We build control cubicles for cranes, hoists and mill drives. We need a two-pole power contactor that switches the stator of an AC motor and is worked from a DC control supply.

1. Volume: 1,500 a year. Works cost at most €480 each; tooling at most €90,000 in all.
2. The maker is a switchgear workshop without a foundry.
3. Each pole carries 250 A continuously at 380 V, 50 Hz, with terminals no more than 65 K above the air. Insulation is for 660 V.
4. It makes and breaks 2,500 A. Fuses cover faults up to 10 kA prospective; contacts may be renewed after a fault.
5. Control supply is 220 V DC, at most 85 W. It must close at 85% of that voltage with everything hot, and open by itself when the supply goes.
6. It also switches three 10 A control circuits: two close with the main contacts and one opens. Control wires are up to 2.5 mm².
7. It hangs on our existing upright insulating panel, 25 mm thick. The panel has two holes for M10 studs; the lower is 249 mm below the upper and 53 mm to its right.
8. Power cables have M10 lugs, which we bolt on behind the panel, with the bolts at least 40 mm from its rear face. Nothing may reach more than 125 mm behind the front face.
9. Room on the panel: 470 mm high, 270 mm wide, 300 mm deep. The cubicle door is 450 mm from the panel.
10. Mass at most 30 kg.
11. Duty is up to 200 operations an hour in dusty air, with no oiling.
12. Main contacts must be reached without tools and changed from the front with ordinary spanners.

The designer's answer:

**What the magnet has to move**

Breaking 2,500 A at 380 V calls for a wide contact gap, and worn contacts need travel in reserve. I aim for about 14 mm of gap and almost 4 mm of overtravel, so each moving contact must travel about 18 mm. Each contact also needs around 45 N, twice over, from a coil limited to 85 W.

A plunger that moves the contacts directly would start with an 18 mm air gap. A hinged armature can put the magnet closer to the pivot than the contacts are. Here the core is 79 mm from the pivot and the contact line about 150 mm. A swing of 7° gives 150 × 0.122 = 18.3 mm at the contacts, but only 79 × tan 7° = 9.7 mm at the core. Pull falls roughly with the square of the gap, so the plunger would have about 3.4 times less pull, while the lever saves it only a factor of 1.9 in load. The hinged armature wins.

**One bent plate as frame and flux path**

The frame must carry flux from the core to the armature, hold the pivot and reach both panel studs. A casting is out: there is no foundry, and its pattern would take money from the moulds. A frame bolted up from several plates adds joints to the flux path. I bend one 8 mm S235 plate, 130 mm wide, into a Z: a foot on the panel, a web, and a flange for the core. Its section of 1,040 mm² compares with 1,257 mm² in the 40 mm core.

The armature is a 10 × 70 mm L that passes through a window in the web. The lower stud takes a lug slit from the flange and bent parallel to the panel.

**A pivot that runs dry**

A pin in bushes wants oil and collects dust. Instead, a hardened prism with an edge of 0.5 mm radius rolls in the 1.5 mm inside bend of a hardened saddle on the armature. Two inclined springs hold them together, each with (32 − 20) mm × 6.8 N/mm = 82 N. Their line passes 7.6 mm from the edge, so they also push the armature open with 2 × 82 × 0.0076 = 1.2 N m. On an upright panel the weight of the long leg helps.

**Coil and holding**

The magnet must still close when hot at 187 V, against a load of about 17 N m. With 22,000 turns of 0.425 mm wire, 660 ohms, I estimate a pull of only about 17 N m, which leaves no margin. So the coil has the same turns in 0.45 mm wire. At 0.49 mm over the enamel they need 22,000 × 0.49² = 5,280 mm² of the winding's 5,520, even if the layers don't nest. The resistance is 590 ohms, so the coil takes 220² / 590 = 82 W cold and carries 660 / 590 = 1.12 times the current. The hotter winding gives back about 3% of that, and the pull becomes 17 × (1.12 / 1.03)² = 20 N m, as long as the iron doesn't saturate. A 0.5 mm brass shim stays between armature and pole, so that remanence does not hold the armature in. Only coil current keeps it closed.

**Contacts that roll**

Each moving contact is a 20 × 8 mm copper bar on a steel rocker, which tips on its heel against a spring. At touch the spring gives (49 − 34.3) × 6.4 = 94 N. With levers of 35 and 80 mm, that is 94 × 35 / 80 = 41 N at the contact, rising to about 46 N when closed. The two poles then ask 2 × 46 × 0.15 = 14 N m of the armature, before weight and the other springs.

During overtravel the curved face rolls, so the closed contact rests about 4.5 mm from where the arc burns. Each fixed contact slides 3 mm either way on its post to set the overtravel.

Silver-alloy tips would resist oxidation better. Four pads of 20 × 20 × 3 mm weigh about 48 g, or roughly €48 at €1 a gram: a tenth of the cost target. I use plain copper bars with 8 µm of silver and make them easy to renew.

**Moving the arc on alternating current**

A permanent magnet would drive the arc up in one half-cycle and down in the next. A coil in series reverses its field with the current, so the push keeps its direction. Each pole has 2.75 turns of 16 × 6 mm copper round a laminated core, between steel plates 40.6 mm apart. At 250 A, neglecting leakage, the field is µ0 × 2.75 × 250 / 0.0406 = 0.02 T. It drives the arc along a copper horn into a slot at most 16 mm wide, which opens toward the door.

**Current through the panel**

The line bars are 16 × 6 mm, or 2.6 A/mm² in the plain section, and the load bars 20 × 5 mm, or 2.5. Six 16 mm² copper ropes join each moving contact to its load bar, also at 2.6. A short 25 × 3 mm link at the contact runs at 3.3. The lug holes lie 74 and 80 mm behind the panel's front face.

**Control circuits**

A striker under the armature lifts a moulded slider by 44 × 0.122 = 5.4 mm. The slider carries three sprung brass bridges with silver tips. Two close after 4 mm; the third opens.

**Making 1,500 a year**

Tooling money goes where stock material cannot serve: six compression moulds, or €15,000 each if they took it all. They make the phenolic base, moving insulator, auxiliary body and slider, and the left- and right-hand chute halves in mineral-filled polyester. They ask for draft and shapes that leave the mould in one direction; the auxiliary body's cross holes are drilled afterwards.

Most steel plate parts are laser-cut, bent and zinc-plated, which asks for bend radii near the plate's thickness and holes tapped after bending. Most copper parts are cut from flat bar or sheet, and bent where needed. The magnet's core and the threaded inserts are turned. Only the wire clamp, at eight per contactor, gets a progressive die. Screws, rivets, studs and copper rope are bought.

**Order of assembly**

Prism and back stop go on the yoke first. The armature passes through the window, and the pivot springs and their brackets hold it. Shim, striker, core and coil follow. The fixed poles are built up, set on the base and bolted with it to the foot. Then come the moving poles, the fixed contacts, each set to 3.5 to 4 mm of overtravel, and the shunts. The auxiliary block, chutes, studs and earth bolt finish it.

**Check against the brief**

1. Cost and tooling: not costed. Bent plate, silver plating and six simple moulds are meant to serve them, but parts, labour, moulds and the clamp's die must be priced against €480 and €90,000 before release.
2. No foundry: met; there are no castings.
3. 250 A, 65 K and 660 V insulation: to be tested. The link is the most heavily loaded plain copper section.
4. 2,500 A: to be tested. In a fault I expect the contacts to lift from about 11 kA peak, and 10 kA prospective peaks at 14 kA or more. The fuse's let-through has to be worked out; above 11 kA, the contacts may weld and need renewing, which the brief allows.
5. Power: 82 W of 85 at 20 °C, but not shown once the wire's tolerance is counted; each coil must measure at least 570 ohms cold, as 220² / 85 = 569.4. Closing at 85%: to be tested, and the weakest point. I estimate about 20 N m from the hot magnet against a load of about 17, and saturated iron would eat into that margin, so the flux in the armature's 700 mm² must be calculated. Before release the coil must be seen to pull the armature fully home when hot at 187 V. Opening by itself: to be tested.
6. Control circuits: two closing and one opening, met; 10 A to be tested. Wires of 2.5 mm², about 2 mm across, fit the 3.75 mm beside each clamp's screw.
7. Stud positions: met, 88 + 161 = 249 mm in height and 53 mm sideways.
8. Lugs: met; the nearer holes lie 49 mm behind the panel, against 40. The panel needs an opening for each of the four bars; the buyer has still to be asked whether it has them. The furthest stud reaches 102 mm behind the front face, of 125 allowed.
9. Room: met, at about 425 × 235 × 268 mm within 470 × 270 × 300. That leaves 182 mm to the door for hot gas; whether this is enough is to be tested.
10. Mass: met, 26 kg of 30.
11. Duty without oil: to be tested. Copper contacts will wear through their silver and oxidise, so the 65 K test must include worn ones; if they run too hot, they need silver-alloy tips.
12. Reach without tools: met; the chute pulls up 18 mm and then forward by hand. Changing contacts from the front: to be tested. One M8 bolt holds each, but the fixed contact's bolt lies behind the moving contact. A new contact needs its overtravel set again, which is the price of the sliding adjustment.

design.py (build123d, millimetres) builds the pieces and their assembly, and ends with product, the parts list, where each made piece names the folder of its shop programs. Its other words: bodies: what moves as one, the first standing still; joins: how the copies of a body hold; joints: a tree, each at 0 in the pose drawn; stops: copies that meet at the end of a range; followers: pushed along until they touch; springs: their two ends; order: each copy with the way it comes from, and how far; show: about six seconds of the product at work; stands: false if it is held, hung or bolted down; mounted: what a wall, door or bench holds; yearly: how many are made in a year; spec: the ratings, loads, sizes and flows of such a product; tools: tool points with their payload; harnesses: wires and cables with their ends, holds and runs, cut to length. Part 1 of 2:

FILE: design.py
from math import atan2, cos, degrees, hypot, radians, sin, sqrt, tan

from build123d import *


DRAFT = 1
REAR = 92  # the line bars end this far behind the panel's face
SIDES = (-1, 1)

# Yoke: x square to the web, z up along it
YOKE_T, YOKE_W, YOKE_R, LEAN, WEB_H, FLANGE_L = 8, 130, 10, 12, 270, 123
FOOT_L, TONGUE_L, TONGUE_W = 101, 189, 70
LUG_Z, LUG_END, LUG_W, LUG_SLIT = 246, -175, 24, 1
LONG_STUD, LONG_STUD_L, SHORT_STUD, SHORT_STUD_L = (-161, -53), 310, (88, 0), 110  # ISO metric M10, square to the panel
EARTH, SPARE_M6, SPARE_M8 = (-88, -13), (-40, -24), (-28, 49)
WINDOW_Z, WINDOW_H = 71, 16
PRISM_T, PRISM_H, PRISM_SINK, PIVOT_Z = 6, 20, 14.2, 86
PRISM_R, EDGE_R = 0.5, 1.5  # the prism's edge rolls in the saddle's wider bend
NEST = PRISM_R + (EDGE_R - PRISM_R) / sqrt(2)
PIVOT_X, PRISM_Z = YOKE_T + PRISM_T - NEST, PIVOT_Z - NEST + PRISM_H / 2
EDGE_Y = 54  # the row of screws along each edge of the web

# Armature: from the pivot
STROKE, SPLAY = 7, 7  # its swing, and the long leg's angle to the web at rest
ARM_T, ARM_W, ARM_R, ARM_H, TAIL_L, TAIL_DROP = 10, 70, 12, 181, 127, 10
SADDLE_T, SADDLE_H, SADDLE_LIP, SADDLE_BOLTS = 2, 37, 3.5, [(s * 20, 28) for s in SIDES]
ARM_BACK = EDGE_R + SADDLE_T
ARM_FACE = ARM_BACK + ARM_T
SHIM_T, SHIM_L, SHIM_BOLTS = 0.5, 82, [(-114, s * 23) for s in SIDES]
STRIKER_T, STRIKER_W, STRIKER_TOP, STRIKER_END, STRIKER_BOLTS = 3, 20, -8, -114, (-20, 10)
PACK_T, STOP_T, STOP_H = 5, 20, 24
STOP_X = YOKE_T + PACK_T + STOP_T
STOP_Z = PIVOT_Z + ((STOP_X - PIVOT_X) * cos(radians(SPLAY)) - ARM_BACK) / sin(radians(SPLAY)) + STOP_H / 2
PUSH_Z, PUSH_ANGLE, PUSH_FROM = 7.5, 35, 10  # the pivot springs push above the edge, and so open the armature
PERCH_T, PERCH_W, PERCH_FOOT, PERCH_BOLT, PERCH_Z = 3, 20, 38, 47, 63

# Magnet
CORE_X, CORE_D, CAP_D, CAP_T, CAP_SINK, CHEEK_D, CHEEK_BORE, CHEEK_T = -66, 40, 48, 10, 18.4, 74, 45, 2
CAP_CHAMFER = 6  # the small face crowds the flux, so that the magnet pulls through the contact springs
CUSHION_D, CUSHION_T, CUSHION_FITTED = 58, 8, 6.6
CORE_TAPS = ((16, 14, 26, 34), (8, 6.8, 16, 22))  # thread, drill, and their depths
POLE_Z = PIVOT_Z - TAIL_DROP + SHIM_T
CORE_L = WEB_H - YOKE_T - POLE_Z - CAP_T
COIL_D, COIL_L, COIL_R, WRAPS, WRAP_RIDGE = 118, CORE_L - 2 * CHEEK_T - CUSHION_FITTED, (30, 10), 24, 0.35
FORMER_D, FORMER_BORE, WRAP_T = 44.5, CORE_D + 0.5, 1.2
COIL_TURNS, COIL_WIRE = 22000, 0.45  # 590 ohms; the copper fills 63% of its room
TAGS, TAG_L = ((195, 160), (155, 201)), 18  # angle round the coil, and height
TAG_FOOT_W, TAG_FOOT_L, BINDING_R, BINDING_H = 16, 30, 28, 4

# Moving poles: x along the contact, from the rocker's heel
POLE_Y, HEEL, RAKE = 58, (70.5, 31), 27
PLATE_X, PAD_X, INSULATOR_BOLTS = 27, 37.5, (58, 94)
BRACKET_T, BRACKET_W, HOOK_W, HOOK_Z, HOOK_END, KNEE_X = 4, 32, 24, 76, 27, 21
BRACKET_BOLTS = ((-8.5, 80), (8.5, 80), (0, 62))
CONTACT_W, CONTACT_T, CONTACT_Z, CONTACT_FROM, CONTACT_BOLT = 20, 8, 20, 18, 53
CROWN_X, CROWN_R, CROWN_ANGLE = 68, 160, 6  # the line of contact rolls 4.5 back from where the arc burns
RUNNER_R, RUNNER_ANGLE, RUNNER_L = 10, 30, 16
LINK_T, LINK_OUT, LINK_END, ROCKER_T, ROCKER_END, TONGUE = 3, 38, -2, 3, 63, 10
PIN_Z, ROCK_MOST = -BRACKET_T - 2.3, 6.5  # a spring pin keeps the rocker in its slot and ends its swing
LINK_Z = CONTACT_Z + CONTACT_T
ROCKER_TOP = LINK_Z + LINK_T + ROCKER_T
SEAT_LOW, SEAT_HIGH, SEAT_HOLE = 29, 19.5, 6
SEAT_R, SEAT_SUNK, SEAT_H, SEAT_LEAD, SEAT_SHANK = 11, 2, 6.5, 0.5, (SEAT_HOLE + 0.06, 5)  # dome and press fit
SEAT_SPAN = (SEAT_HIGH - SEAT_LOW, HOOK_Z - ROCKER_TOP + 2 * SEAT_SUNK)
SPRING_D, SPRING_WIRE = 23, 2.5
SEAT_LIFT = sqrt(SEAT_R**2 - (SPRING_D / 2 - SPRING_WIRE) ** 2)
SLEEVE_L, SLEEVE_W, SLEEVE_T, SLEEVE_R, SLEEVE_HOLE = 24, 25, 7, 2.5, 15
SLEEVE_WALL, FLARE_L, FLARE_ANGLE = 1, 4, 25
ROPES, FAN_L, ROPE_PITCH, ROPE_STAGGER = 6, 7, 4.6, 1.7  # where the shunt's ropes, 5.3 across, have fanned out

# Fixed poles: x and z from the yoke's corner on the panel
BASE_X, BASE_END, BASE_W, BASE_TOP, DECK_T, BASE_BOLTS = 92, 209, 144, 68, 10, (116, 166)
EAR_W, EAR_Z, EAR_FLOOR, WELL_D, WELL_T, STEP_Y, EAR_LIP = 200, 49, 57, 22, 9.5, 87, 4
LOAD_Y, LOAD_T, LOAD_W, LOAD_X, LOAD_L, LOAD_LEAN, LOAD_BOLTS, NUT_PLATE_T = 85, 5, 20, 69, 134, 10, (82, 107), 8
LUG_HOLE, LUG_EDGE = 10.5, 12  # for M10 cable lugs
BLOW, BLOW_R, BLOW_TURNS, BAR_W, BAR_T, BAR_Y, JOGGLE, LAP = (168, 126), 24, 2.75, 16, 6, 13, 4, 24
BLOW_CORE_D, BLOW_SLEEVE_D, BLOW_SLEEVE_T = 25, 30, 2.4
LINE_X, LINE_Y, EYE_D = BLOW[0] - BLOW_R, POLE_Y + BAR_Y - JOGGLE, 21
LINE_BOLT, CLEAT_W, CLEAT_T, CLEAT_Z, CLEAT_NOTCH = 29.5, 23, 9, 22, 34  # each line bar is bolted to a cleat under the base
POST_X, POST_T, POST_W, POST_Z, POST_SCREW, FIXED_BOLT = 117, 10, 24, (80, 150), 88, 122
BLOW_PITCH = (BAR_Y + POST_W / 2) / BLOW_TURNS
FIXED_T, FIXED_Z, FIXED_SLOPE, FIXED_TOE = 6, (109, 160), 30, 30
POST_GROOVE, FIXED_SET = 1, 3  # each fixed contact slides this far either way in its post's groove, to set the overtravel
FIXED_X, POST_GROOVE_W = POST_X + POST_GROOVE, CONTACT_W + 0.5
INSERT_HOLE, INSERT_TIGHT, INSERT_L, INSERT_FLANGE = 12, 0.08, 4.7, (16, 2)
HORN_T, HORN_END, HORN_Z, HORN_SCREWS, GROOVE = 5, 208, 134, (114, 190), 2
HORN_FOOT, HORN_TOES = BASE_TOP - GROOVE, (HORN_SCREWS[0] - 7, HORN_SCREWS[1] - 9)
HORN_X = POST_X + POST_T
HORN_R = (HORN_END - HORN_X) / 2
CHUTE_X, CHUTE_END, CHUTE_TOP, CHUTE_HALF, SLOT_HALF, ROOM_HALF, CHUTE_EDGE = 89.5, 248, 268, 20, 8, 13, 1.5
CHUTE_SCREWS = ((111, 256), (235, 256), (236, 80))
POLE_T, POLE_IN = 2.5, CHUTE_HALF + 0.3
POLE_OUT = POLE_IN + POLE_T
TAB_Y, TAB_Z, TAB_H, TAB_SINK = 6, 89, 18, 9.4  # a screw holds each pole plate's tab to the horn
CATCH_R, CATCH_SLOPE = 5.3, 12  # the plates' hooks lie on the washers of the chute's lowest screw
CATCH_LEAD = 7  # their tips are one radius, which leads the washers in
CLIP_AT, CLIP_ANGLE, CLIP_T, CLIP_W, KEEPER_T, KEEPER_L, RIVETS = (139.5, 171), 30, 0.6, 20, 1, 24, (7, 17)
RIDGE_X, RIDGE_H, RIDGE_SLOPE = 56, 6, 35

# Auxiliary block, three 10 A control circuits: from the middle of the slider, z along it
AUX_AT, AUX_BOLTS, AUX_SCREWS = (-44, -93.5, 56), (119, 143), ((10, -14), (-10, 22))
AUX_W, AUX_H, AUX_FLOOR, AUX_NUT, AUX_BACK, WALL_IN, WALL_T, WALL_END = 91, 72, 16, 19, 22, 29, 5.5, -6
MOUNT_T, HANGER_T, HANGER_Z, SHELF_Z, GUIDE_T, GUIDE_EAR = 3, 1.5, 72, -46, 1, 14
SLIDER_W, SLIDER_FRONT, SLIDER_BACK, SLIDER_TOP, STEM_D, POCKET_Y = 12, 8, 3.5, 47, 9, -3.5
BLADE_T, BLADE_W, BLADE_END, BLADE_RISE, CLAMP_Y = 1.5, 8, -29, 12, -24
TIP_D, TIP_H, TIP_X, AUX_GAP, AUX_WIPE, BRIDGE_PLAY = 5, 2, 16, 4, 1.5, 3.5
CIRCUITS = ((28, 1), (3, 1), (-22, -1))  # height; 1 makes, -1 breaks
BRIDGES = [(z + way * (BLADE_RISE - BLADE_T - 2 * TIP_H - AUX_GAP * (way > 0)), way) for z, way in CIRCUITS]

SPRINGS = {  # wire, outside, active coils, free and fitted length
    "Contact spring": (SPRING_WIRE, SPRING_D, 7, 49, hypot(*SEAT_SPAN) - 2 * SEAT_LIFT),
    "Pivot spring": (1.6, 14, 5, 32, 20),
    "Slider spring": (1, 13, 6, 38, HANGER_Z - GUIDE_T - SLIDER_TOP),
    "Bridge spring": (0.5, 6, 7, 17, 12),
}

PANEL = Pos(0, 0, SHORT_STUD_L - YOKE_T)
TILT = Rot(0, -LEAN, 0)
WEB = PANEL * TILT
ARM_ON_WEB = Pos(PIVOT_X, 0, PIVOT_Z) * Rot(0, SPLAY, 0)
TAIL_ON_ARM = Rot(0, -SPLAY - STROKE, 0)
ROCK_ON_ARM = Pos(HEEL[0], 0, HEEL[1]) * Rot(0, -RAKE, 0)
PUSH_ON_ARM = Pos(EDGE_R + SADDLE_T / 2, 0, PUSH_Z) * Rot(0, 90 + PUSH_ANGLE, 0) * Pos(0, 0, PUSH_FROM)
PERCH_ON_WEB = ARM_ON_WEB * PUSH_ON_ARM * Pos(0, 0, SPRINGS["Pivot spring"][4])
AUX_ON_WEB = ARM_ON_WEB * TAIL_ON_ARM * Pos(AUX_AT)
LINE_LEG = Pos(0, -JOGGLE, EAR_FLOOR) * Rot(-DRAFT / 2, 0, 0) * Pos(0, 0, -EAR_FLOOR)  # the line bar follows its cleat's draft
CLIP_ON_POLE = Pos(CLIP_AT[0], 0, CLIP_AT[1]) * Rot(0, -CLIP_ANGLE, 0)
RIGHT, LEFT, FRONT, BACK, DOWN = Rot(0, 90, 0), Rot(0, -90, 0), Rot(90, 0, 0), Rot(-90, 0, 0), Rot(180, 0, 0)
UP, HANG = (Align.CENTER, Align.CENTER, Align.MIN), (Align.CENTER, Align.CENTER, Align.MAX)
CUT = Mode.SUBTRACT


def side(frame, x, z):
    """A point of a frame, in the side view."""
    p = (frame * Pos(x, 0, z)).position
    return p.X, p.Z


def toward(p, angle, length):
    return p[0] + length * cos(radians(angle)), p[1] + length * sin(radians(angle))


def rounded(points, closed):
    """Lines through (x, y) or (x, y, corner radius)."""
    p, edges, last = [Vector(*q[:2]) for q in points], [], None
    for i, q in enumerate(points):
        start = end = p[i]
        if len(q) > 2:
            a, b = (p[i - 1] - p[i]).normalized(), (p[(i + 1) % len(p)] - p[i]).normalized()
            half = radians(a.get_angle(b)) / 2
            start, end = p[i] + a * q[2] / tan(half), p[i] + b * q[2] / tan(half)
        if last is None:
            first = start
        elif (start - last).length > 1e-6:
            edges.append(Edge.make_line(last, start))
        if len(q) > 2:
            edges.append(Edge.make_three_point_arc(start, p[i] + (a + b).normalized() * (q[2] / sin(half) - q[2]), end))
        last = end
    return Wire(edges + [Edge.make_line(last, first)] * closed)


def outline(*points, mode=Mode.ADD):
    """Sketches a polygon, anticlockwise, with its corner radii."""
    add(Face(rounded(points, True)), mode=mode)


def bent(t, r, *points):
    """Sketches the section of a strip along its middle line; r is the inside radius unless a corner names its own."""
    p, rims = [Vector(*q[:2]) for q in points], ([], [])
    ways = [(b - a).normalized() for a, b in zip(p, p[1:])]
    for q, at, a, b in zip(points, p, ways[:1] + ways, ways + ways[-1:]):
        turn, inside = a.cross(b).Z, q[2] if len(q) > 2 else r
        for s, rim in zip(SIDES, rims):
            corner = at + Vector(0, 0, s * t / 2).cross(a + b) / (1 + a.dot(b))
            rim.append((corner.X, corner.Y) + ((inside + t * (s * turn < 0),) if abs(turn) > 1e-6 else ()))
    outline(*rims[0], *rims[1][::-1])


def span(x0, x1, y0, y1, r=0, mode=Mode.ADD):
    """Sketches a rectangle by its sides."""
    (x0, x1), (y0, y1) = sorted((x0, x1)), sorted((y0, y1))
    outline(*[(x, y, r) if r else (x, y) for x, y in ((x0, y0), (x1, y0), (x1, y1), (x0, y1))], mode=mode)


def holes(d, depth, places):
    """Holes that go in along -z of each place."""
    with Locations(*places):
        Cylinder(d / 2, depth, align=HANG, mode=CUT)


def cored(d, depth, places):
    """Moulded holes, d across at their far end."""
    with Locations(*places):
        Cone(d / 2, d / 2 + depth * tan(radians(0.6 * DRAFT)), depth, align=HANG, mode=CUT)


def make_yoke():
    t = YOKE_T
    knee = ((t / 2 - t / 2 * sin(radians(LEAN))) / cos(radians(LEAN)), t / 2)
    shoulder = side(TILT, t / 2, WEB_H - t / 2)
    lug = toward(shoulder, 180 + LEAN, (shoulder[1] - LUG_Z + t / 2) / sin(radians(LEAN)))
    with BuildPart() as p:
        with BuildSketch(Plane.XZ):
            bent(t, YOKE_R, (FOOT_L, t / 2), knee, shoulder, toward(lug, LEAN, 8))
        extrude(amount=YOKE_W / 2, both=True)
        with BuildSketch(Plane.XZ.offset(YOKE_W / 2)):  # level lug for the long stud
            bent(t, YOKE_R, toward(lug, LEAN, 10), lug, (LUG_END, lug[1]))
        extrude(amount=-LUG_W)
        with BuildSketch(Plane(TILT).offset(WEB_H)):  # the lug is parted by a slit
            span(-FLANGE_L, CORE_X, LUG_W + LUG_SLIT - YOKE_W / 2, YOKE_W / 2)
        extrude(amount=-t)
        with BuildSketch():
            span(FOOT_L / 2, TONGUE_L, -TONGUE_W / 2, TONGUE_W / 2, 15)
        extrude(amount=t)
        with BuildSketch(Plane(TILT * Pos(0, 0, WINDOW_Z) * RIGHT)):
            Rectangle(WINDOW_H, ARM_W + 0.8)
        extrude(amount=t, mode=CUT)
        for d, at in ((17.5, (CORE_X, 0)), (8, EARTH), (6, SPARE_M6), (8, SPARE_M8)):
            holes(d, t, [TILT * Pos(*at, WEB_H)])
        holes(11, t, [Pos(*LONG_STUD, LUG_Z)])
        holes(10, t, [Pos(*SHORT_STUD, t)])
        holes(8, t, [Pos(x, 0, t) for x in BASE_BOLTS])
        holes(6, t, [TILT * Pos(t, s * EDGE_Y, z) * RIGHT for s in SIDES for z in (PERCH_BOLT, PRISM_Z, STOP_Z)])
        holes(6, t, [TILT * Pos(t, -EDGE_Y, z) * RIGHT for z in AUX_BOLTS])
    return p.part


def make_prism():
    with BuildPart() as p:
        with BuildSketch(Plane.XZ):
            span(-PRISM_H / 2, PRISM_H / 2, 0, PRISM_T, PRISM_R)
        extrude(amount=YOKE_W / 2, both=True)
        with Locations(*[(0, s * EDGE_Y, PRISM_T) for s in SIDES]):
            CounterSinkHole(3.3, PRISM_SINK / 2, counter_sink_angle=90)  # ISO 10642 M6
    return p.part


def make_back_stop(t=STOP_T):
    with BuildPart() as p:
        Box(STOP_H, YOKE_W, t, align=UP)
        holes(6.6, t, [Pos(0, s * EDGE_Y, t) for s in SIDES])
    return p.part


def make_packing():
    return make_back_stop(PACK_T)


def elbow(x, drop):
    """Where a line x in front of the pivot meets one that runs under it along the short leg."""
    a = radians(SPLAY + STROKE)
    return x, x * tan(a) - drop / cos(a)


def make_armature():
    x, drop = ARM_BACK + ARM_T / 2, TAIL_DROP + ARM_T / 2
    with BuildPart() as p:
        with BuildSketch(Plane.XZ):
            bent(ARM_T, ARM_R, (x, ARM_H), elbow(x, drop), side(TAIL_ON_ARM, -TAIL_L, -drop))
        extrude(amount=ARM_W / 2, both=True)
        holes(8, ARM_T, [Pos(ARM_FACE, 0, z) * RIGHT for z in INSULATOR_BOLTS])
        holes(6, ARM_T, [Pos(ARM_FACE, *at) * RIGHT for at in SADDLE_BOLTS])
        holes(6, ARM_T, [TAIL_ON_ARM * Pos(*at, -TAIL_DROP) for at in SHIM_BOLTS + [(AUX_AT[0], y) for y in STRIKER_BOLTS]])
    return p.part


def make_saddle():
    """The hardened angle in the armature's elbow, which rocks on the prism's edge."""
    t, x = SADDLE_T, EDGE_R + SADDLE_T / 2
    lip = (side(TAIL_ON_ARM, -SADDLE_LIP, -x), elbow(x, x))
    with BuildPart() as p:
        for top, half in ((1.5, EDGE_Y + 8), (SADDLE_H, EDGE_Y - 10)):
            with BuildSketch(Plane.XZ):
                bent(t, EDGE_R, *lip, (x, top))
            extrude(amount=half, both=True)
        for s in SIDES:  # a shoulder and a tongue for each spring
            for length, half in ((PUSH_FROM, 8), (PUSH_FROM + 5, 4.5)):
                with BuildSketch(Plane.XZ.offset(s * EDGE_Y)):
                    bent(t, EDGE_R, (x, 1), (x, PUSH_Z), toward((x, PUSH_Z), -PUSH_ANGLE, length))
                extrude(amount=half, both=True)
        holes(6.6, t, [Pos(ARM_BACK, *at) * RIGHT for at in SADDLE_BOLTS])
    return p.part


def make_pivot_bracket():
    t, x = PERCH_T, YOKE_T + PERCH_T / 2
    seat, slope = side(PERCH_ON_WEB, 0, t / 2), 90 - PUSH_ANGLE - SPLAY
    knee = toward(seat, slope, (PERCH_Z - seat[1]) / sin(radians(slope)))
    with BuildPart() as p:
        with BuildSketch(Plane.XZ):
            bent(t, t, (x, PERCH_FOOT), (x, PERCH_Z), knee, toward(seat, slope, 9))
        extrude(amount=PERCH_W / 2, both=True)
        holes(6.6, t, [Pos(YOKE_T + t, 0, PERCH_BOLT) * RIGHT])
        holes(5.1, t, [PERCH_ON_WEB * DOWN])
    return p.part


def make_shim():
    with BuildPart() as p:
        with BuildSketch():
            span(-TAIL_L, SHIM_L - TAIL_L, -ARM_W / 2, ARM_W / 2, 1)
        extrude(amount=SHIM_T)
        holes(6.6, SHIM_T, [Pos(*at, SHIM_T) for at in SHIM_BOLTS])
    return p.part


def make_striker():
    t, end = STRIKER_T, STRIKER_END + STRIKER_W / 2
    low, high = -TAIL_DROP - ARM_T - t / 2, STRIKER_TOP - t / 2
    with BuildPart() as p:
        with BuildSketch(Plane.YZ):
            bent(t, t, (20, low), (-45, low), (-65, high), (end, high))
        extrude(amount=STRIKER_W / 2, both=True)
        with Locations((0, end, high)):
            Cylinder(STRIKER_W / 2, t)
        holes(6.6, t, [Pos(0, y, low + t / 2) for y in STRIKER_BOLTS])
    return p.part


def make_core():
    with BuildPart() as p:
        Cylinder(CORE_D / 2, CORE_L, align=UP)
        chamfer(p.edges().filter_by(GeomType.CIRCLE), 1)
        for end, (thread, drill, tapped, drilled) in zip((Pos(0, 0, CORE_L), DOWN), CORE_TAPS):
            holes(thread, tapped, [end])
            holes(drill, drilled, [end])
    return p.part


def make_pole_cap():
    with BuildPart() as p:
        Cylinder(CAP_D / 2, CAP_T, align=HANG)
        chamfer(p.edges().sort_by(Axis.Z)[-1], CAP_CHAMFER)
        CounterSinkHole(4.5, CAP_SINK / 2, counter_sink_angle=90)  # ISO 10642 M8, just under the face
    return p.part


def make_coil_cheek():
    return make_tube(CHEEK_D, CHEEK_BORE, CHEEK_T)


def make_coil_cushion():
    """Drawn unsqueezed. It clamps the coil, and keeps it out of the earth bolt's reach."""
    return make_tube(CUSHION_D, FORMER_BORE, CUSHION_T)


TAGS_ON_COIL = [Rot(0, 0, angle) * Pos(COIL_D / 2, 0, z - POLE_Z - CAP_T - CHEEK_T) for angle, z in TAGS]


def make_coil_former():
    """It parts the winding from the earthed core, and runs on through both cheeks."""
    return make_tube(FORMER_D, FORMER_BORE, COIL_L + 2 * CHEEK_T)


def make_coil():
    r, bore, top, (low, high) = COIL_D / 2 - WRAP_RIDGE - WRAP_T, FORMER_D / 2, COIL_L - WRAP_T, COIL_R
    with BuildPart() as p:
        with BuildSketch(Plane.XZ):
            outline((bore, WRAP_T), (r, WRAP_T, low - WRAP_T), (r, top, high - WRAP_T), (bore, top))
        revolve()
        with Locations(*[at * Pos(0, 0, TAG_FOOT_L - 4) * RIGHT for at in TAGS_ON_COIL]):  # its two leads
            Cylinder(1.5, 3, align=HANG)
    return p.part


def make_coil_wrap():
    """Varnished glass tape. The tags' feet lie on it, and further turns bind them down."""
    r, bore, lap, (low, high) = COIL_D / 2 - WRAP_RIDGE, FORMER_D / 2, (COIL_L - sum(COIL_R)) / WRAPS, COIL_R
    winding, tag = make_coil(), make_coil_tag()
    with BuildPart() as binding:
        with BuildSketch(Plane.XZ):
            outline((0, -10), (BINDING_R - 5, -10), (BINDING_R, -3, 5), (BINDING_R, TAG_FOOT_L + 1, 5), (BINDING_R - 5, TAG_FOOT_L + 10), (0, TAG_FOOT_L + 10))
        revolve()
    with BuildPart() as p:
        with BuildSketch(Plane.XZ):
            with BuildLine():
                Polyline((r - high, COIL_L), (bore, COIL_L), (bore, 0), (r - low, 0))
                RadiusArc((r - low, 0), (r, low), -low)
                for z in (low + i * lap for i in range(WRAPS)):  # turns of the tape
                    Polyline((r, z), (COIL_D / 2, z + 1.5), (COIL_D / 2, z + lap - 1.5), (r, z + lap))
                RadiusArc((r, COIL_L - high), (r - high, COIL_L), -high)
            make_face()
        revolve()
        with Locations(*[at * Pos(BINDING_H - BINDING_R, 0, 0) * Rot(0, 0, 180) for at in TAGS_ON_COIL]):
            add(binding.part)
        Hole(bore)
        add(winding, mode=CUT)
        with Locations(*TAGS_ON_COIL):
            add(tag, mode=CUT)
    return p.part


def make_coil_tag():
    t = BLADE_T
    with BuildPart() as p:
        with BuildSketch(Plane.XZ):
            bent(t, t, (t / 2, TAG_FOOT_L), (t / 2, -t / 2), (TAG_L, -t / 2))
        extrude(amount=BLADE_W / 2, both=True)
        with BuildSketch(Plane.YZ):  # the foot takes the screwdriver's push and torque
            span(-TAG_FOOT_W / 2, TAG_FOOT_W / 2, 4, TAG_FOOT_L, 3)
        extrude(amount=t)
        holes(3, t, [Pos(TAG_L - 5, 0, 0)])
    return p.part


def make_moving_insulator():
    parting = Plane.YZ.offset(PLATE_X)
    half = [(83, 43, 2), (83, 103, 2), (79, 103), (79, 106, 1), (74, 106, 1), (74, 101), (52, 101), (44, 112, 3),
            (38, 112), (38, 120, 1.5), (32, 120), (32, 124, 2)]  # the steps lengthen the creepage
    with BuildPart() as p:
        with BuildSketch(parting):
            outline(*half, *[(-y, *rest) for y, *rest in half[::-1]])
        extrude(amount=ARM_FACE - PLATE_X, taper=DRAFT)
        with BuildSketch(parting):  # pads for the brackets
            for s in SIDES:
                span(s * (POLE_Y - 21), s * (POLE_Y + 23), 48.5, 95, 2)
        extrude(amount=PAD_X - PLATE_X, taper=DRAFT)
        with BuildSketch(parting):  # barrier between the poles
            span(-14, 14, 44.5, 108, 3)
        extrude(amount=22, taper=DRAFT)
        with BuildSketch(parting.offset(22)):  # its trough sinks the earthed bolts
            span(-9.5, 9.5, 48.5, 103.5, 8)
        extrude(amount=-22, taper=DRAFT, mode=CUT)
        with BuildSketch(Plane.YZ.offset(ARM_FACE)):  # recesses for the live nuts
            for s in SIDES:
                span(s * (POLE_Y - 17), s * (POLE_Y + 19), 52, 91, 6)
        extrude(amount=PLATE_X - ARM_FACE, taper=DRAFT, mode=CUT)
        cored(9, PLATE_X - ARM_FACE, [Pos(ARM_FACE, 0, z) * LEFT for z in INSULATOR_BOLTS])
        cored(6.6, PAD_X - PLATE_X, [Pos(PAD_X, s * POLE_Y + y, z) * RIGHT for s in SIDES for y, z in BRACKET_BOLTS])
    return p.part


def make_contact_bracket():
    t, x, rake = BRACKET_T, PAD_X + BRACKET_T / 2, radians(RAKE)
    top, loop = [(x, HEEL[1] + z / cos(rake) + (x - HEEL[0]) * tan(rake)) for z in (HOOK_Z + t / 2, -t / 2)]
    fork = ROCK_ON_ARM * Pos(KNEE_X, 0, -t / 2) * Rot(0, -45, 0)
    rest = (CONTACT_Z + t / 2) * sqrt(2) - t / 2
    with BuildPart() as p:
        with BuildSketch(Plane.XZ):
            bent(t, t, (x, top[1] - 12), (*loop, 14), side(fork, 0, 0), side(fork, rest + 9, 0))
        extrude(amount=BRACKET_W / 2, both=True)
        with BuildSketch(Plane.XZ):
            bent(t, t, side(ROCK_ON_ARM, HOOK_END, HOOK_Z + t / 2), top, (x, top[1] - 14))
        extrude(amount=HOOK_W / 2, both=True)
        with BuildSketch(Plane(fork)):  # the open contact rests in this fork
            span(rest, rest + 10, -CONTACT_W / 2 - 0.4, CONTACT_W / 2 + 0.4)
        extrude(amount=t, both=True, mode=CUT)
        with BuildSketch(Plane(ROCK_ON_ARM)):  # slot for the rocker's tongue
            span(-0.2, ROCKER_T + 0.6, -TONGUE / 2 - 0.25, TONGUE / 2 + 0.25)
        extrude(amount=-t, mode=CUT)
        holes(SEAT_HOLE, t, [ROCK_ON_ARM * Pos(SEAT_HIGH, 0, HOOK_Z + t)])
        holes(6.6, t, [Pos(PAD_X + t, *at) * RIGHT for at in BRACKET_BOLTS])
    return p.part


def make_rocker():
    t = ROCKER_T
    with BuildPart() as p:
        with BuildSketch(Plane.XZ):
            bent(t, t, (t / 2, 0), (t / 2, ROCKER_TOP - t / 2), (ROCKER_END, ROCKER_TOP - t / 2))
        extrude(amount=CONTACT_W / 2, both=True)
        with Locations((t / 2, 0, 0)):
            Box(t, TONGUE, 4.5 - PIN_Z, align=HANG)
        holes(3, t, [Pos(0, 0, PIN_Z) * LEFT])
        holes(SEAT_HOLE, t, [Pos(SEAT_LOW, 0, ROCKER_TOP)])
        holes(9, t, [Pos(CONTACT_BOLT, 0, ROCKER_TOP)])
    return p.part


def make_moving_contact():
    crown, bend = [(r + CONTACT_T / 2) * tan(radians(a / 2)) for r, a in ((CROWN_R, CROWN_ANGLE), (RUNNER_R, RUNNER_ANGLE))]
    belly = (CROWN_X + crown, CONTACT_Z + CONTACT_T / 2)
    toe = toward(belly, CROWN_ANGLE, crown + bend)  # the end turns up as an arc runner
    with BuildPart() as p:
        with BuildSketch(Plane.XZ):
            bent(CONTACT_T, RUNNER_R, (CONTACT_FROM, belly[1]), (*belly, CROWN_R), toe, toward(toe, CROWN_ANGLE + RUNNER_ANGLE, bend + RUNNER_L))
        extrude(amount=CONTACT_W / 2, both=True)
        holes(8, CONTACT_T, [Pos(CONTACT_BOLT, 0, LINK_Z)])
    return p.part


def make_link():
    inner, outer, half = LINK_OUT - SLEEVE_W / 2, LINK_OUT + SLEEVE_W / 2, CONTACT_W / 2 + 1
    with BuildPart() as p:
        with BuildSketch():
            outline((CONTACT_FROM - 2, -half, 2), (ROCKER_END, -half, 2), (ROCKER_END, half, 2), (45, half, 1.5),
                    (45, outer, 3), (LINK_END, outer), (LINK_END, inner), (CONTACT_FROM - 2, inner, 3))
        extrude(amount=LINK_T / 2, both=True)
        holes(SEAT_HOLE + 0.5, LINK_T, [Pos(SEAT_LOW, 0, LINK_T / 2)])
        holes(9, LINK_T, [Pos(CONTACT_BOLT, 0, LINK_T / 2)])
    return p.part


def make_spring_seat():
    """The contact spring's end coil bears all round on this dome, however it leans."""
    with BuildPart() as p:
        with BuildSketch(Plane.XZ):
            with Locations((0, -SEAT_SUNK)):
                Circle(SEAT_R)
            span(0, SEAT_R, 0, SEAT_H, mode=Mode.INTERSECT)
            span(0, SEAT_SHANK[0] / 2, -SEAT_SHANK[1], 0)
        revolve()
        chamfer(p.edges().filter_by(GeomType.CIRCLE).sort_by(Axis.Z)[0], SEAT_LEAD)
    return p.part


def make_braid_end(bolted=False, inset=SLEEVE_WALL, flare=FAN_L):
    """The shunt's strands where a sleeve has pressed them to 85% solid; they spread again in its flared mouth."""
    with BuildPart() as p:
        for length, taper in ((SLEEVE_L, 0), (-flare, -FLARE_ANGLE)):
            with BuildSketch(Plane.YZ):
                span(inset - SLEEVE_W / 2, SLEEVE_W / 2 - inset, inset, SLEEVE_T - inset, SLEEVE_R - inset)
            extrude(amount=length, taper=taper)
        if bolted:
            holes(9, SLEEVE_T, [Pos(SLEEVE_HOLE, 0, SLEEVE_T)])
    return p.part


def make_sleeve(bolted=False):
    """Tube, pressed flat round the braid."""
    return make_braid_end(bolted, 0, FLARE_L) - make_braid_end()


def make_shunt_lug():
    return make_sleeve(True)


def make_load_bar():
    knee = (LOAD_X, EAR_Z - LOAD_T / 2)
    eye = Pos(knee[0], 0, knee[1]) * Rot(0, 90 + LOAD_LEAN, 0) * Pos(LOAD_L - LUG_EDGE, 0, LOAD_T / 2)
    with BuildPart() as p:
        with BuildSketch(Plane.XZ):
            bent(LOAD_T, LOAD_T, (LOAD_BOLTS[1] + 11, knee[1]), knee, toward(knee, -90 - LOAD_LEAN, LOAD_L))
        extrude(amount=LOAD_W / 2, both=True)
        with Locations(eye):
            Cylinder(LOAD_W / 2 + 1.5, LOAD_T, align=HANG)
        holes(LUG_HOLE, LOAD_T, [eye])
        holes(9, LOAD_T, [Pos(x, 0, EAR_Z) for x in LOAD_BOLTS])
    return p.part


def make_nut_plate():
    with BuildPart() as p:
        with BuildSketch():
            span(LOAD_BOLTS[0] - 6.5, LOAD_BOLTS[1] + 6.5, -LOAD_W / 2, LOAD_W / 2, 1)
        extrude(amount=-NUT_PLATE_T)
        holes(8, NUT_PLATE_T, [Pos(x, 0, 0) for x in LOAD_BOLTS])
    return p.part


def make_base():
    top, bar_y = Plane.XY.offset(BASE_TOP), LINE_Y + BAR_T / 2
    blocks = (  # from, to, width, corner, underside
        (BASE_X, BASE_END, BASE_W, 5, 36),  # deck
        (BASE_X, TONGUE_L - 4, TONGUE_W - 4, 5, YOKE_T),  # plinth
        (BASE_X, FOOT_L - 1, YOKE_W, 2, YOKE_T),  # heel
        (BASE_X, 126, BASE_W, 5, 22),  # skirt
        (BASE_X, 140, EAR_W, 6, EAR_Z - EAR_LIP),  # ears for the load bars
        (119, 160, EAR_W, 8, 39),  # steps for front terminals
        (119, 128, EAR_W, 0, 19),  # barrier between line and load
    )
    with BuildPart() as cleat:  # with a notch for the line bar's bolt
        with BuildSketch(Plane.XY.offset(EAR_FLOOR)):
            span(-CLEAT_W / 2, CLEAT_W / 2, -CLEAT_T - (EAR_FLOOR - CLEAT_NOTCH) * tan(radians(DRAFT)), 0)
        extrude(amount=CLEAT_Z - EAR_FLOOR, taper=DRAFT / 2)
        with BuildSketch(Plane.XZ):
            outline((-3.7, CLEAT_Z), (3.7, CLEAT_Z), (3.4, CLEAT_NOTCH, 3), (-3.4, CLEAT_NOTCH, 3))
        extrude(amount=2 * CLEAT_T, mode=CUT)
    with BuildPart() as p:
        for x0, x1, w, r, z in blocks:
            with BuildSketch(top):
                span(x0, x1, -w / 2, w / 2, r)
            extrude(amount=z - BASE_TOP, taper=DRAFT)
        with BuildSketch(top):
            for s in SIDES:
                span(135, 163, s * (bar_y - 6), s * EAR_W)
            with Locations(*[(LOAD_BOLTS[1], s * LOAD_Y) for s in SIDES]):
                Circle(WELL_D / 2)
        extrude(amount=EAR_FLOOR - BASE_TOP, taper=DRAFT, mode=CUT)
        with BuildSketch(top):  # grooves keep the horns' feet straight
            for s in SIDES:
                for x0, x1 in ((HORN_SCREWS[0] - 10, HORN_X + HORN_T), (HORN_SCREWS[1] - 11, BASE_END + 2)):
                    span(x0, x1, s * POLE_Y - POST_W / 2 - 0.3, s * POLE_Y + POST_W / 2 + 0.3)
        extrude(amount=-GROOVE, taper=DRAFT, mode=CUT)
        with BuildSketch(Plane.XY.offset(EAR_FLOOR)):  # and would seat the bars of front terminals
            for s in SIDES:
                span(LINE_X - 6, LINE_X + 6, s * bar_y, s * (STEP_Y + 7))
        extrude(amount=-GROOVE, taper=DRAFT, mode=CUT)
        with BuildSketch(Plane.XY.offset(EAR_Z - EAR_LIP)):  # channels keep the load bars from swivelling
            for s in SIDES:
                span(LOAD_X, LOAD_BOLTS[1] + 12, s * LOAD_Y - LOAD_W / 2 - 0.3, s * LOAD_Y + LOAD_W / 2 + 0.3)
        extrude(amount=EAR_LIP, taper=DRAFT, mode=CUT)
        with BuildSketch(top):  # wells for the earthed bolts, whose tips stay short of the panel
            with Locations(*[(x, 0) for x in BASE_BOLTS]):
                Circle(WELL_D / 2)
        extrude(amount=YOKE_T + WELL_T - BASE_TOP, taper=DRAFT, mode=CUT)
        with BuildSketch(Plane.XY.offset(YOKE_T)):  # cored from below
            for s in SIDES:
                for x0, x1, y0, y1 in ((99, 126, 36, 67), (132, 161, 36, 58), (167, 202, 36, 67), (98, 179, 15, 27), (124, 131, 73, 95)):
                    span(x0, x1, s * y0, s * y1, 3)
            span(132, 150, -11, 11, 3)
            span(188, 202, -31, 31, 3)
        extrude(amount=BASE_TOP - DECK_T - YOKE_T, taper=DRAFT, mode=CUT)
        with BuildSketch(Plane.XY.offset(30)):  # nut pockets under the steps
            with Locations(*[(LINE_X, s * STEP_Y) for s in SIDES]):
                RectangleRounded(18, 14, 3)
        extrude(amount=EAR_Z - 30, taper=DRAFT, mode=CUT)
        with BuildSketch(Plane.XY.offset(30)):  # slots that pass the line bars' eyes and hold their shoulders
            with Locations(*[(LINE_X, s * bar_y) for s in SIDES]):
                RectangleRounded(EYE_D + 1, BAR_T + 2.5, 1)
        extrude(amount=BASE_TOP - 30, taper=DRAFT / 2, mode=CUT)
        with Locations(*[Pos(LINE_X, s * LINE_Y, 0) * Rot(0, 0, 90 - 90 * s) for s in SIDES]):
            add(cleat.part)
        with BuildSketch(Plane.XY.offset(YOKE_T)):  # slots to gauge the base from the closed armature
            with Locations(*[(x, 0) for x in BASE_BOLTS]):
                SlotOverall(12.5, 9)
        extrude(amount=WELL_T, taper=DRAFT, mode=CUT)
        cored(9, EAR_FLOOR - EAR_Z, [Pos(LOAD_BOLTS[1], s * LOAD_Y, EAR_Z) * DOWN for s in SIDES])
        cored(6, EAR_FLOOR - EAR_Z, [Pos(LINE_X, s * STEP_Y, EAR_Z) * DOWN for s in SIDES])
        cored(6, DECK_T, [Pos(x, s * POLE_Y, BASE_TOP - DECK_T) * DOWN for s in SIDES for x in HORN_SCREWS])
    return p.part


def make_line_bar():
    eye = LINE_LEG * Pos(0, BAR_T / 2, LUG_EDGE - REAR) * BACK
    leg = [tuple((LINE_LEG * Pos(0, 0, z)).position)[1:] for z in (74, -REAR)]
    with BuildPart() as p:
        with BuildSketch(Plane.YZ):
            bent(BAR_T, 8, (0, BLOW[1] + 3), (0, 94), *leg)
        extrude(amount=BAR_W / 2, both=True)
        with Locations(eye):
            Cylinder(EYE_D / 2, BAR_T, align=HANG)
        with BuildSketch(Plane(LINE_LEG * FRONT)):  # shoulders fill the base's slot and make up for the bolt's hole
            span(-EYE_D / 2, EYE_D / 2, CLEAT_Z, EAR_FLOOR, 2)
        extrude(amount=BAR_T / 2, both=True)
        holes(LUG_HOLE, BAR_T, [eye])
        holes(6.6, BAR_T, [LINE_LEG * Pos(0, BAR_T / 2, LINE_BOLT) * BACK])
    return p.part


def make_blowout_coil(out=-1):
    """Bar wound on edge, from the line bar on side out to the post; its field drives the arc up the chute."""
    with BuildPart() as quarter:
        with BuildLine():
            Helix(BLOW_PITCH, BLOW_PITCH / 4, BLOW_R)
        with BuildSketch(Plane.XZ):
            span(BLOW_R - BAR_W / 2, BLOW_R + BAR_W / 2, 0, BAR_T)
        sweep(is_frenet=True)
    with BuildPart() as p:
        with Locations(*[Pos(0, 0, i * BLOW_PITCH / 4) * Rot(0, 0, 90 * i) for i in range(round(4 * BLOW_TURNS))]):
            add(quarter.part)
        with Locations((BLOW_R, -LAP / 2, 0)):
            Box(BAR_W, LAP, BAR_T, align=UP)
        with Locations(((BLOW[0] - POST_X) / 2, -BLOW_R, BLOW_TURNS * BLOW_PITCH)):
            Box(BLOW[0] - POST_X, BAR_W, BAR_T, align=UP)
    return p.part if out < 0 else mirror(p.part, Plane.XY)


def make_post():
    with BuildPart() as p:
        with BuildSketch(Plane.YZ):
            span(-POST_W / 2, POST_W / 2, *POST_Z)
        extrude(amount=POST_T)
        with BuildSketch(Plane.YZ):  # the groove keeps the fixed contact square
            span(-POST_GROOVE_W / 2, POST_GROOVE_W / 2, *POST_Z)
        extrude(amount=POST_GROOVE, mode=CUT)
        holes(9, POST_T, [Pos(0, 0, FIXED_BOLT) * LEFT])
        holes(5.5, POST_T, [Pos(0, 0, POST_SCREW) * LEFT])
    return p.part


def make_horn_insert():
    """A flanged steel nut, knurled into the horn, so that the M8 bolt clamps contact, post and horn together."""
    with BuildPart() as p:
        Cylinder((INSERT_HOLE + INSERT_TIGHT) / 2, INSERT_L, align=UP)
        Cylinder(INSERT_FLANGE[0] / 2, INSERT_FLANGE[1], align=HANG)
        Hole(8 / 2)
    return p.part


def make_fixed_contact():
    knee = (-FIXED_T / 2, FIXED_Z[1])  # the moving contact rolls on the slope beyond this bend
    with BuildPart() as p:
        with BuildSketch(Plane.XZ):
            bent(FIXED_T, FIXED_T, (knee[0], FIXED_Z[0]), knee, toward(knee, FIXED_SLOPE, FIXED_TOE))
        extrude(amount=CONTACT_W / 2, both=True)
        with BuildSketch(Plane.YZ):
            with Locations((0, FIXED_BOLT)):
                SlotOverall(8 + 2 * FIXED_SET, 8.5, rotation=90)
        extrude(amount=-FIXED_T, mode=CUT)
    return p.part


def make_arc_horn():
    """It carries the post, and leads the arc over the blowout coil."""
    t = HORN_T
    x0, x1, z0, z1 = HORN_X + t / 2, HORN_END - t / 2, HORN_FOOT + t / 2, HORN_Z + HORN_R - t / 2
    with BuildPart() as p:
        with BuildSketch(Plane.XZ):
            bent(t, t, (HORN_TOES[0], z0), (x0, z0), (x0, z1, HORN_R - t), (x1, z1, HORN_R - t), (x1, z0), (HORN_TOES[1], z0))
        extrude(amount=POST_W / 2, both=True)
        holes(5, t, [Pos(x, 0, HORN_FOOT + t) for x in HORN_SCREWS])
        holes(5, t, [Pos(HORN_X, 0, POST_SCREW) * LEFT])
        holes(INSERT_HOLE, t, [Pos(HORN_X, 0, FIXED_BOLT) * LEFT])
        with Locations(*[Pos(HORN_END, s * TAB_Y, TAB_Z) * RIGHT for s in SIDES]):
            CounterSinkHole(2.25, TAB_SINK / 2, t, counter_sink_angle=90)  # ISO 10642 M4
    return p.part


def make_tube(d, bore, length):
    with BuildPart() as p:
        Cylinder(d / 2, length, align=UP)
        Hole(bore / 2)
    return p.part


def make_blowout_core():
    """A roll of insulated strip, which the alternating field doesn't heat."""
    return make_tube(BLOW_CORE_D, 7, 2 * POLE_IN)


def make_core_sleeve():
    return make_tube(BLOW_SLEEVE_D, BLOW_SLEEVE_D - 2 * BLOW_SLEEVE_T, 2 * CHUTE_HALF)


def make_pole_plate(out=-1):
    t, x, y = POLE_T, HORN_END - HORN_T - POLE_T / 2, -POLE_IN - POLE_T / 2
    catch = toward(CHUTE_SCREWS[2], 90 - CATCH_SLOPE, CATCH_R)
    throat, mouth = [(u, catch[1] - (u - catch[0]) * tan(radians(CATCH_SLOPE))) for u in (226, 246)]
    with BuildPart() as p:
        with BuildSketch(Plane.XZ.offset(POLE_IN)):
            outline((111, 193, 9), (138, 149), (146, 149, 3), (146, 142, 3), (141, 142), (141, 131), (152, 131), (182, 80, 10),
                    (195, 80), (195, 98), (191, 98, 3), (191, 136, 6), (225, 136, 4), (*throat, 3), (*mouth, CATCH_LEAD),
                    (246, 169, 20), (175, 169, 18), (146, 213, 11))
        extrude(amount=t)
        with BuildSketch(Plane.XY.offset(TAB_Z - TAB_H / 2)):  # this tab sets the plate on the horn, and bonds it to the pole
            bent(t, t, (193, y), (x, y), (x, 4.5 - TAB_Y))
        extrude(amount=TAB_H)
        holes(4, t, [Pos(x + t / 2, -TAB_Y, TAB_Z) * RIGHT])
        with BuildSketch(Plane.XY.offset(131)):
            bent(t, t, (143, y), (137, y), toward((137, y), 140, 12))
        extrude(amount=11)
        holes(6.6, t, [Pos(BLOW[0], -POLE_OUT, BLOW[1]) * FRONT])
        with Locations(*[CLIP_ON_POLE * Pos(x, -POLE_IN, 0) * BACK for x in RIVETS]):
            CounterSinkHole(1.55, 2.6, counter_sink_angle=90)
    return p.part if out < 0 else mirror(p.part, Plane.XZ)


def make_clip():
    t = CLIP_T
    ridge = toward((RIDGE_X, CHUTE_HALF + RIDGE_H - POLE_OUT), 90 - RIDGE_SLOPE, t / 2)
    crest = toward(ridge, -RIDGE_SLOPE, -2.5)
    with BuildPart() as p:
        with BuildSketch(Plane.XZ):
            bent(t, 2.5, (0, t / 2), (crest[0] - 7, t / 2), crest, toward(ridge, -RIDGE_SLOPE, 6))
        extrude(amount=CLIP_W / 2, both=True)
        holes(3.1, t, [Pos(x, 0, t) for x in RIVETS])
    return p.part


def make_clip_plate():
    with BuildPart() as p:
        with BuildSketch():
            span(0, KEEPER_L, -CLIP_W / 2, CLIP_W / 2, 0.5)
        extrude(amount=KEEPER_T)
        holes(3.1, KEEPER_T, [Pos(x, 0, KEEPER_T) for x in RIVETS])
    return p.part


def make_chute_half(out=-1):
    face, leg = Plane(CLIP_ON_POLE * Pos(0, -CHUTE_HALF, 0) * FRONT), HORN_END + 0.6
    ridge_end = RIDGE_X + RIDGE_H / tan(radians(RIDGE_SLOPE))
    with BuildPart() as boss:  # ramp and ridge for the clip
        with BuildSketch():
            outline((35, -24, 18), (70, -24), (70, 24), (35, 24, 18))
        extrude(amount=RIDGE_H + 1, taper=10)
        with BuildSketch(Plane.XZ):
            outline((34, 0), (ridge_end, 0), (RIDGE_X, RIDGE_H), (46, 2))
        extrude(amount=30, both=True, mode=Mode.INTERSECT)
    with BuildPart() as p:
        with BuildSketch(Plane.XZ):
            outline((CHUTE_X, CHUTE_TOP, 14), (CHUTE_X, 179, 8), (112, 145, 3), (118, 145, 3), (136, 165, 10), (leg, 165, 36),
                    (leg, 83, 2.5), (224, 83), (224, 69, 11.5), (CHUTE_END, 69, 11.5), (CHUTE_END, CHUTE_TOP, 14))
        extrude(amount=CHUTE_HALF, taper=DRAFT)
        fillet(p.faces().sort_by(Axis.Y)[0].edges(), CHUTE_EDGE)
        with Locations(face):
            add(boss.part)
        with BuildSketch(Plane.XZ):  # the slot that cools the arc
            outline((125, 280), (125, 150), (176, 150), (211, 195, 10), (211, 280))
        extrude(amount=SLOT_HALF, taper=DRAFT, mode=CUT)
        with BuildSketch(Plane.XZ):  # room for the contacts
            outline((80, 228), (80, 130), (180, 130), (180, 190, 10), (155, 228, 10))
        extrude(amount=ROOM_HALF, taper=DRAFT, mode=CUT)
        with BuildSketch(Plane.XZ):  # seat on the horn
            with Locations((HORN_X + HORN_R, HORN_Z)):
                Circle(HORN_R + POST_W / 2 * tan(radians(DRAFT)))
        extrude(amount=ROOM_HALF, taper=DRAFT, mode=CUT)
        with BuildSketch(Plane.XZ):  # cored for even walls
            outline((218, 261, 4), (218, 192, 10), (200, 168, 3), (215, 147, 20), (215, 92, 4), (241, 92, 4), (241, 261, 4))
            span(97, 118, 235, 261, 4)
            with Locations(*CHUTE_SCREWS):
                Circle(7.5, mode=CUT)
        extrude(amount=ROOM_HALF, taper=DRAFT, mode=CUT)
        cored(5.5, CHUTE_HALF, [Pos(x, -CHUTE_HALF, z) * FRONT for x, z in CHUTE_SCREWS])
    return p.part if out < 0 else mirror(p.part, Plane.XZ)


def make_aux_bracket():
    t, y = MOUNT_T, AUX_BACK + MOUNT_T / 2
    web, back = AUX_ON_WEB.inverse(), AUX_AT[1] + y
    with BuildPart() as p:
        with BuildSketch(Plane.YZ):
            bent(t, t, (y, AUX_H / 2 - 2), (y, SHELF_Z - t / 2), (0, SHELF_Z - t / 2))
        extrude(amount=16, both=True)
        with BuildSketch(Plane.XY.offset(SHELF_Z)):  # the shelf guides the slider's foot
            RectangleRounded(32, 32, 5)
        extrude(amount=-t)
        with BuildSketch(Plane(web).offset(AUX_BOLTS[0] - 9)):
            bent(t, t, (-35, back), (YOKE_T + t / 2, back), (YOKE_T + t / 2, 9 - EDGE_Y))
        extrude(amount=AUX_BOLTS[1] - AUX_BOLTS[0] + 18)
        with BuildSketch(Plane.XY.offset(SHELF_Z)):
            span(-SLIDER_W / 2 - 0.25, SLIDER_W / 2 + 0.25, -SLIDER_FRONT - 0.25, SLIDER_BACK + 0.25)
        extrude(amount=-t, mode=CUT)
        with BuildSketch(*[Plane(web * Pos(YOKE_T, -EDGE_Y, z) * RIGHT) for z in AUX_BOLTS]):  # slots to set the slider's lift
            SlotOverall(10, 6.6)
        extrude(amount=t, mode=CUT)
        holes(4.5, t, [Pos(x, AUX_BACK, z) * FRONT for x, z in AUX_SCREWS])
    return p.part


def make_aux_hanger():
    t, y = HANGER_T, AUX_BACK + MOUNT_T + HANGER_T / 2
    with BuildPart() as p:
        with BuildSketch(Plane.YZ):
            bent(t, t, (y, AUX_SCREWS[0][1] - 8), (y, HANGER_Z + t / 2), (15, HANGER_Z + t / 2))
        extrude(amount=15, both=True)
        with BuildSketch(Plane.XY.offset(HANGER_Z)):
            span(-20, 20, -16, 18, 1)
            RectangleRounded(21, 20, 3, mode=CUT)
            with Locations(*[(s * GUIDE_EAR, 0) for s in SIDES]):
                Rectangle(GUIDE_T + 1.4, 10.4, mode=CUT)
        extrude(amount=t)
        holes(4.5, t, [Pos(x, y + t / 2, z) * BACK for x, z in AUX_SCREWS])
    return p.part


def make_slider_guide():
    """The slider's spring holds it up under the hanger, with its ears in the slots."""
    t = GUIDE_T
    with BuildPart() as p:
        with BuildSketch(Plane.XZ):
            bent(t, 0.8, (-GUIDE_EAR, 5), (-GUIDE_EAR, -t / 2), (GUIDE_EAR, -t / 2), (GUIDE_EAR, 5))
        extrude(amount=5, both=True)
        Cylinder(9, t, align=HANG)
        Hole(STEM_D / 2 + 0.25)
    return p.part

def make_aux_body(drilled=True):
    floor = Plane.XZ.offset(-AUX_FLOOR)
    with BuildPart() as p:
        with BuildSketch(floor):
            RectangleRounded(AUX_W, AUX_H, 3)
        extrude(amount=AUX_FLOOR - AUX_BACK, taper=DRAFT)
        with BuildSketch(floor):  # walls for the fixed contacts
            for s in SIDES:
                span(s * (WALL_IN + 0.3), s * (WALL_IN + WALL_T - 0.3), 1 - AUX_H / 2, AUX_H / 2 - 1, 1)
        extrude(amount=AUX_FLOOR - WALL_END, taper=DRAFT)
        with BuildSketch(floor):  # their seats
            with Locations(*[(s * (WALL_IN + WALL_T / 2), z) for s in SIDES for z, _ in CIRCUITS]):
                Rectangle(WALL_T + 0.08, BLADE_W)
        extrude(amount=AUX_FLOOR - WALL_END, taper=DRAFT / 2)
        with BuildSketch(floor):  # the rib behind the slider keeps the bridges in and shuts their springs' pockets
            RectangleRounded(SLIDER_W - 2, AUX_H - 2, 1)
        extrude(amount=AUX_FLOOR - SLIDER_BACK - 0.4, taper=DRAFT)
        with BuildSketch(floor):  # nut pockets
            with Locations(*AUX_SCREWS):
                RegularPolygon(3.65, 6, major_radius=False, rotation=30)
        extrude(amount=AUX_FLOOR - AUX_NUT, taper=DRAFT, mode=CUT)
        cored(4.5, AUX_BACK - AUX_FLOOR, [Pos(x, AUX_BACK, z) * BACK for x, z in AUX_SCREWS])
        if drilled:
            holes(4.5, WALL_T + 2, [Rot(0, 0, a) * Pos(WALL_IN + WALL_T + 1, 0, z) * RIGHT for a in (0, 180) for z, _ in CIRCUITS])
    return p.part


def make_slider():
    foot, w = STRIKER_TOP - AUX_AT[2], SLIDER_W / 2
    half = [(w, foot), (w, SHELF_Z + 1), (w + 2.5, SHELF_Z + 1), (w + 2.5, SHELF_Z + 4), (w, SHELF_Z + 7)]
    for z in (-14, 12):  # ribs between the circuits
        half += [(w, z - 2), (w + 2, z - 0.5), (w + 2, z + 0.5), (w, z + 2)]
    half += [(w, SLIDER_TOP - 11), (w + 2, SLIDER_TOP - 9), (w + 2, SLIDER_TOP)]
    with BuildPart() as p:
        for depth in (SLIDER_FRONT, -SLIDER_BACK):
            with BuildSketch(Plane.XZ):
                outline(*half, *[(-x, z) for x, z in half[::-1]])
            extrude(amount=depth, taper=DRAFT / 2)
        with Locations((0, 0, SLIDER_TOP - 1)):
            Cylinder(STEM_D / 2, HANGER_Z + 6 - SLIDER_TOP, align=UP)
        with BuildSketch(Plane.XZ.offset(-SLIDER_BACK)):  # a slot for each bridge and a pocket for its spring
            for z, way in BRIDGES:
                seat = z + way * (BLADE_T / 2 + AUX_WIPE * (way < 0))
                span(-SLIDER_W, SLIDER_W, seat, seat - way * (BLADE_T + BRIDGE_PLAY))
                span(-3.4, 3.4, z, z - way * (BLADE_T / 2 + SPRINGS["Bridge spring"][4]))
        extrude(amount=SLIDER_BACK - POCKET_Y, taper=DRAFT / 2, mode=CUT)
    return p.part


def make_bridge():
    x, y, back, notch = TIP_X + 3.5, 6, SLIDER_BACK, SLIDER_W / 2 + 0.25
    with BuildPart() as p:
        with BuildSketch():
            outline((-x, -y, 4), (-notch, -y), (-notch, POCKET_Y + 0.25), (notch, POCKET_Y + 0.25), (notch, -y), (x, -y, 4), (x, back, 4), (-x, back, 4))
        extrude(amount=BLADE_T / 2, both=True)
    return p.part


def make_aux_contact(hand=1):
    t, x = BLADE_T, WALL_IN - BLADE_T / 2
    with BuildPart() as p:
        with BuildSketch(Plane.XZ):
            bent(t, t, (x, 0), (x, BLADE_RISE), (TIP_X, BLADE_RISE))
        extrude(amount=BLADE_W / 2, both=True)
        with Locations((TIP_X, 0, BLADE_RISE)):
            Cylinder(BLADE_W / 2, t)
        with BuildSketch(Plane.YZ.offset(WALL_IN)):
            span(BLADE_END, AUX_FLOOR - 0.3, -BLADE_W / 2, BLADE_W / 2, 1)  # its foot on the floor keeps it from turning
        extrude(amount=-t)
        holes(4.3, t, [Pos(WALL_IN, 0, 0) * RIGHT])
        holes(3, t, [Pos(WALL_IN, CLAMP_Y, 0) * RIGHT])
    return p.part if hand > 0 else mirror(p.part, Plane.YZ)


def make_contact_tip():
    with BuildPart() as p:
        Cylinder(TIP_D / 2, TIP_H, align=UP)
        fillet(p.edges().sort_by(Axis.Z)[-1], 1)
    return p.part


def make_wire_clamp():
    t, y = BLADE_T, BLADE_W / 2 + 2
    with BuildPart() as p:
        with BuildSketch(Plane.YZ):
            bent(t, 1.2, (-y, -6), (-y, t / 2), (y, t / 2), (y, -6))
        extrude(amount=4.5, both=True)
        holes(3.4, t, [Pos(0, 0, t)])
    return p.part


def make_spring(name):
    wire, outside, _, _, length = SPRINGS[name]
    return make_tube(outside, outside - 2 * wire, length)


def make_rating_label():
    with BuildPart() as p:
        Box(23, 42, 0.2, align=UP)
    return p.part


def make_coil_label():
    with BuildPart() as p:
        with BuildSketch(Plane.XZ):
            span(COIL_D / 2, COIL_D / 2 + 0.3, 0, 52)
        revolve(revolution_arc=14)
    return p.part


HEXAGONS = {4: (7, 2.8, 3.2), 5: (8, 3.5, 4.7), 6: (10, 4, 5.2), 8: (13, 5.3, 6.8), 10: (16, 6.4, 8.4), 16: (24, 10, 14.8)}  # flats, head, nut
SUNK_R = 1.12  # head radius of ISO 10642, in diameters
PANS = {3: (5.6, 2.4), 4: (8, 3.1), 5: (9.5, 3.7), 6: (12, 4.6)}
WASHERS = {"Washer M4": (9, 4.3, 0.8), "Washer M5": (10, 5.3, 1), "Washer M6": (12, 6.4, 1.6), "Washer M8": (16, 8.4, 1.6),
           "Spring washer M4": (7.6, 4.1, 0.9), "Spring washer M5": (9.2, 5.1, 1.2), "Spring washer M6": (11.8, 6.1, 1.6),
           "Spring washer M8": (14.8, 8.1, 2), "Spring washer M10": (18.1, 10.2, 2.2), "Spring washer M16": (27.4, 16.2, 3.5)}
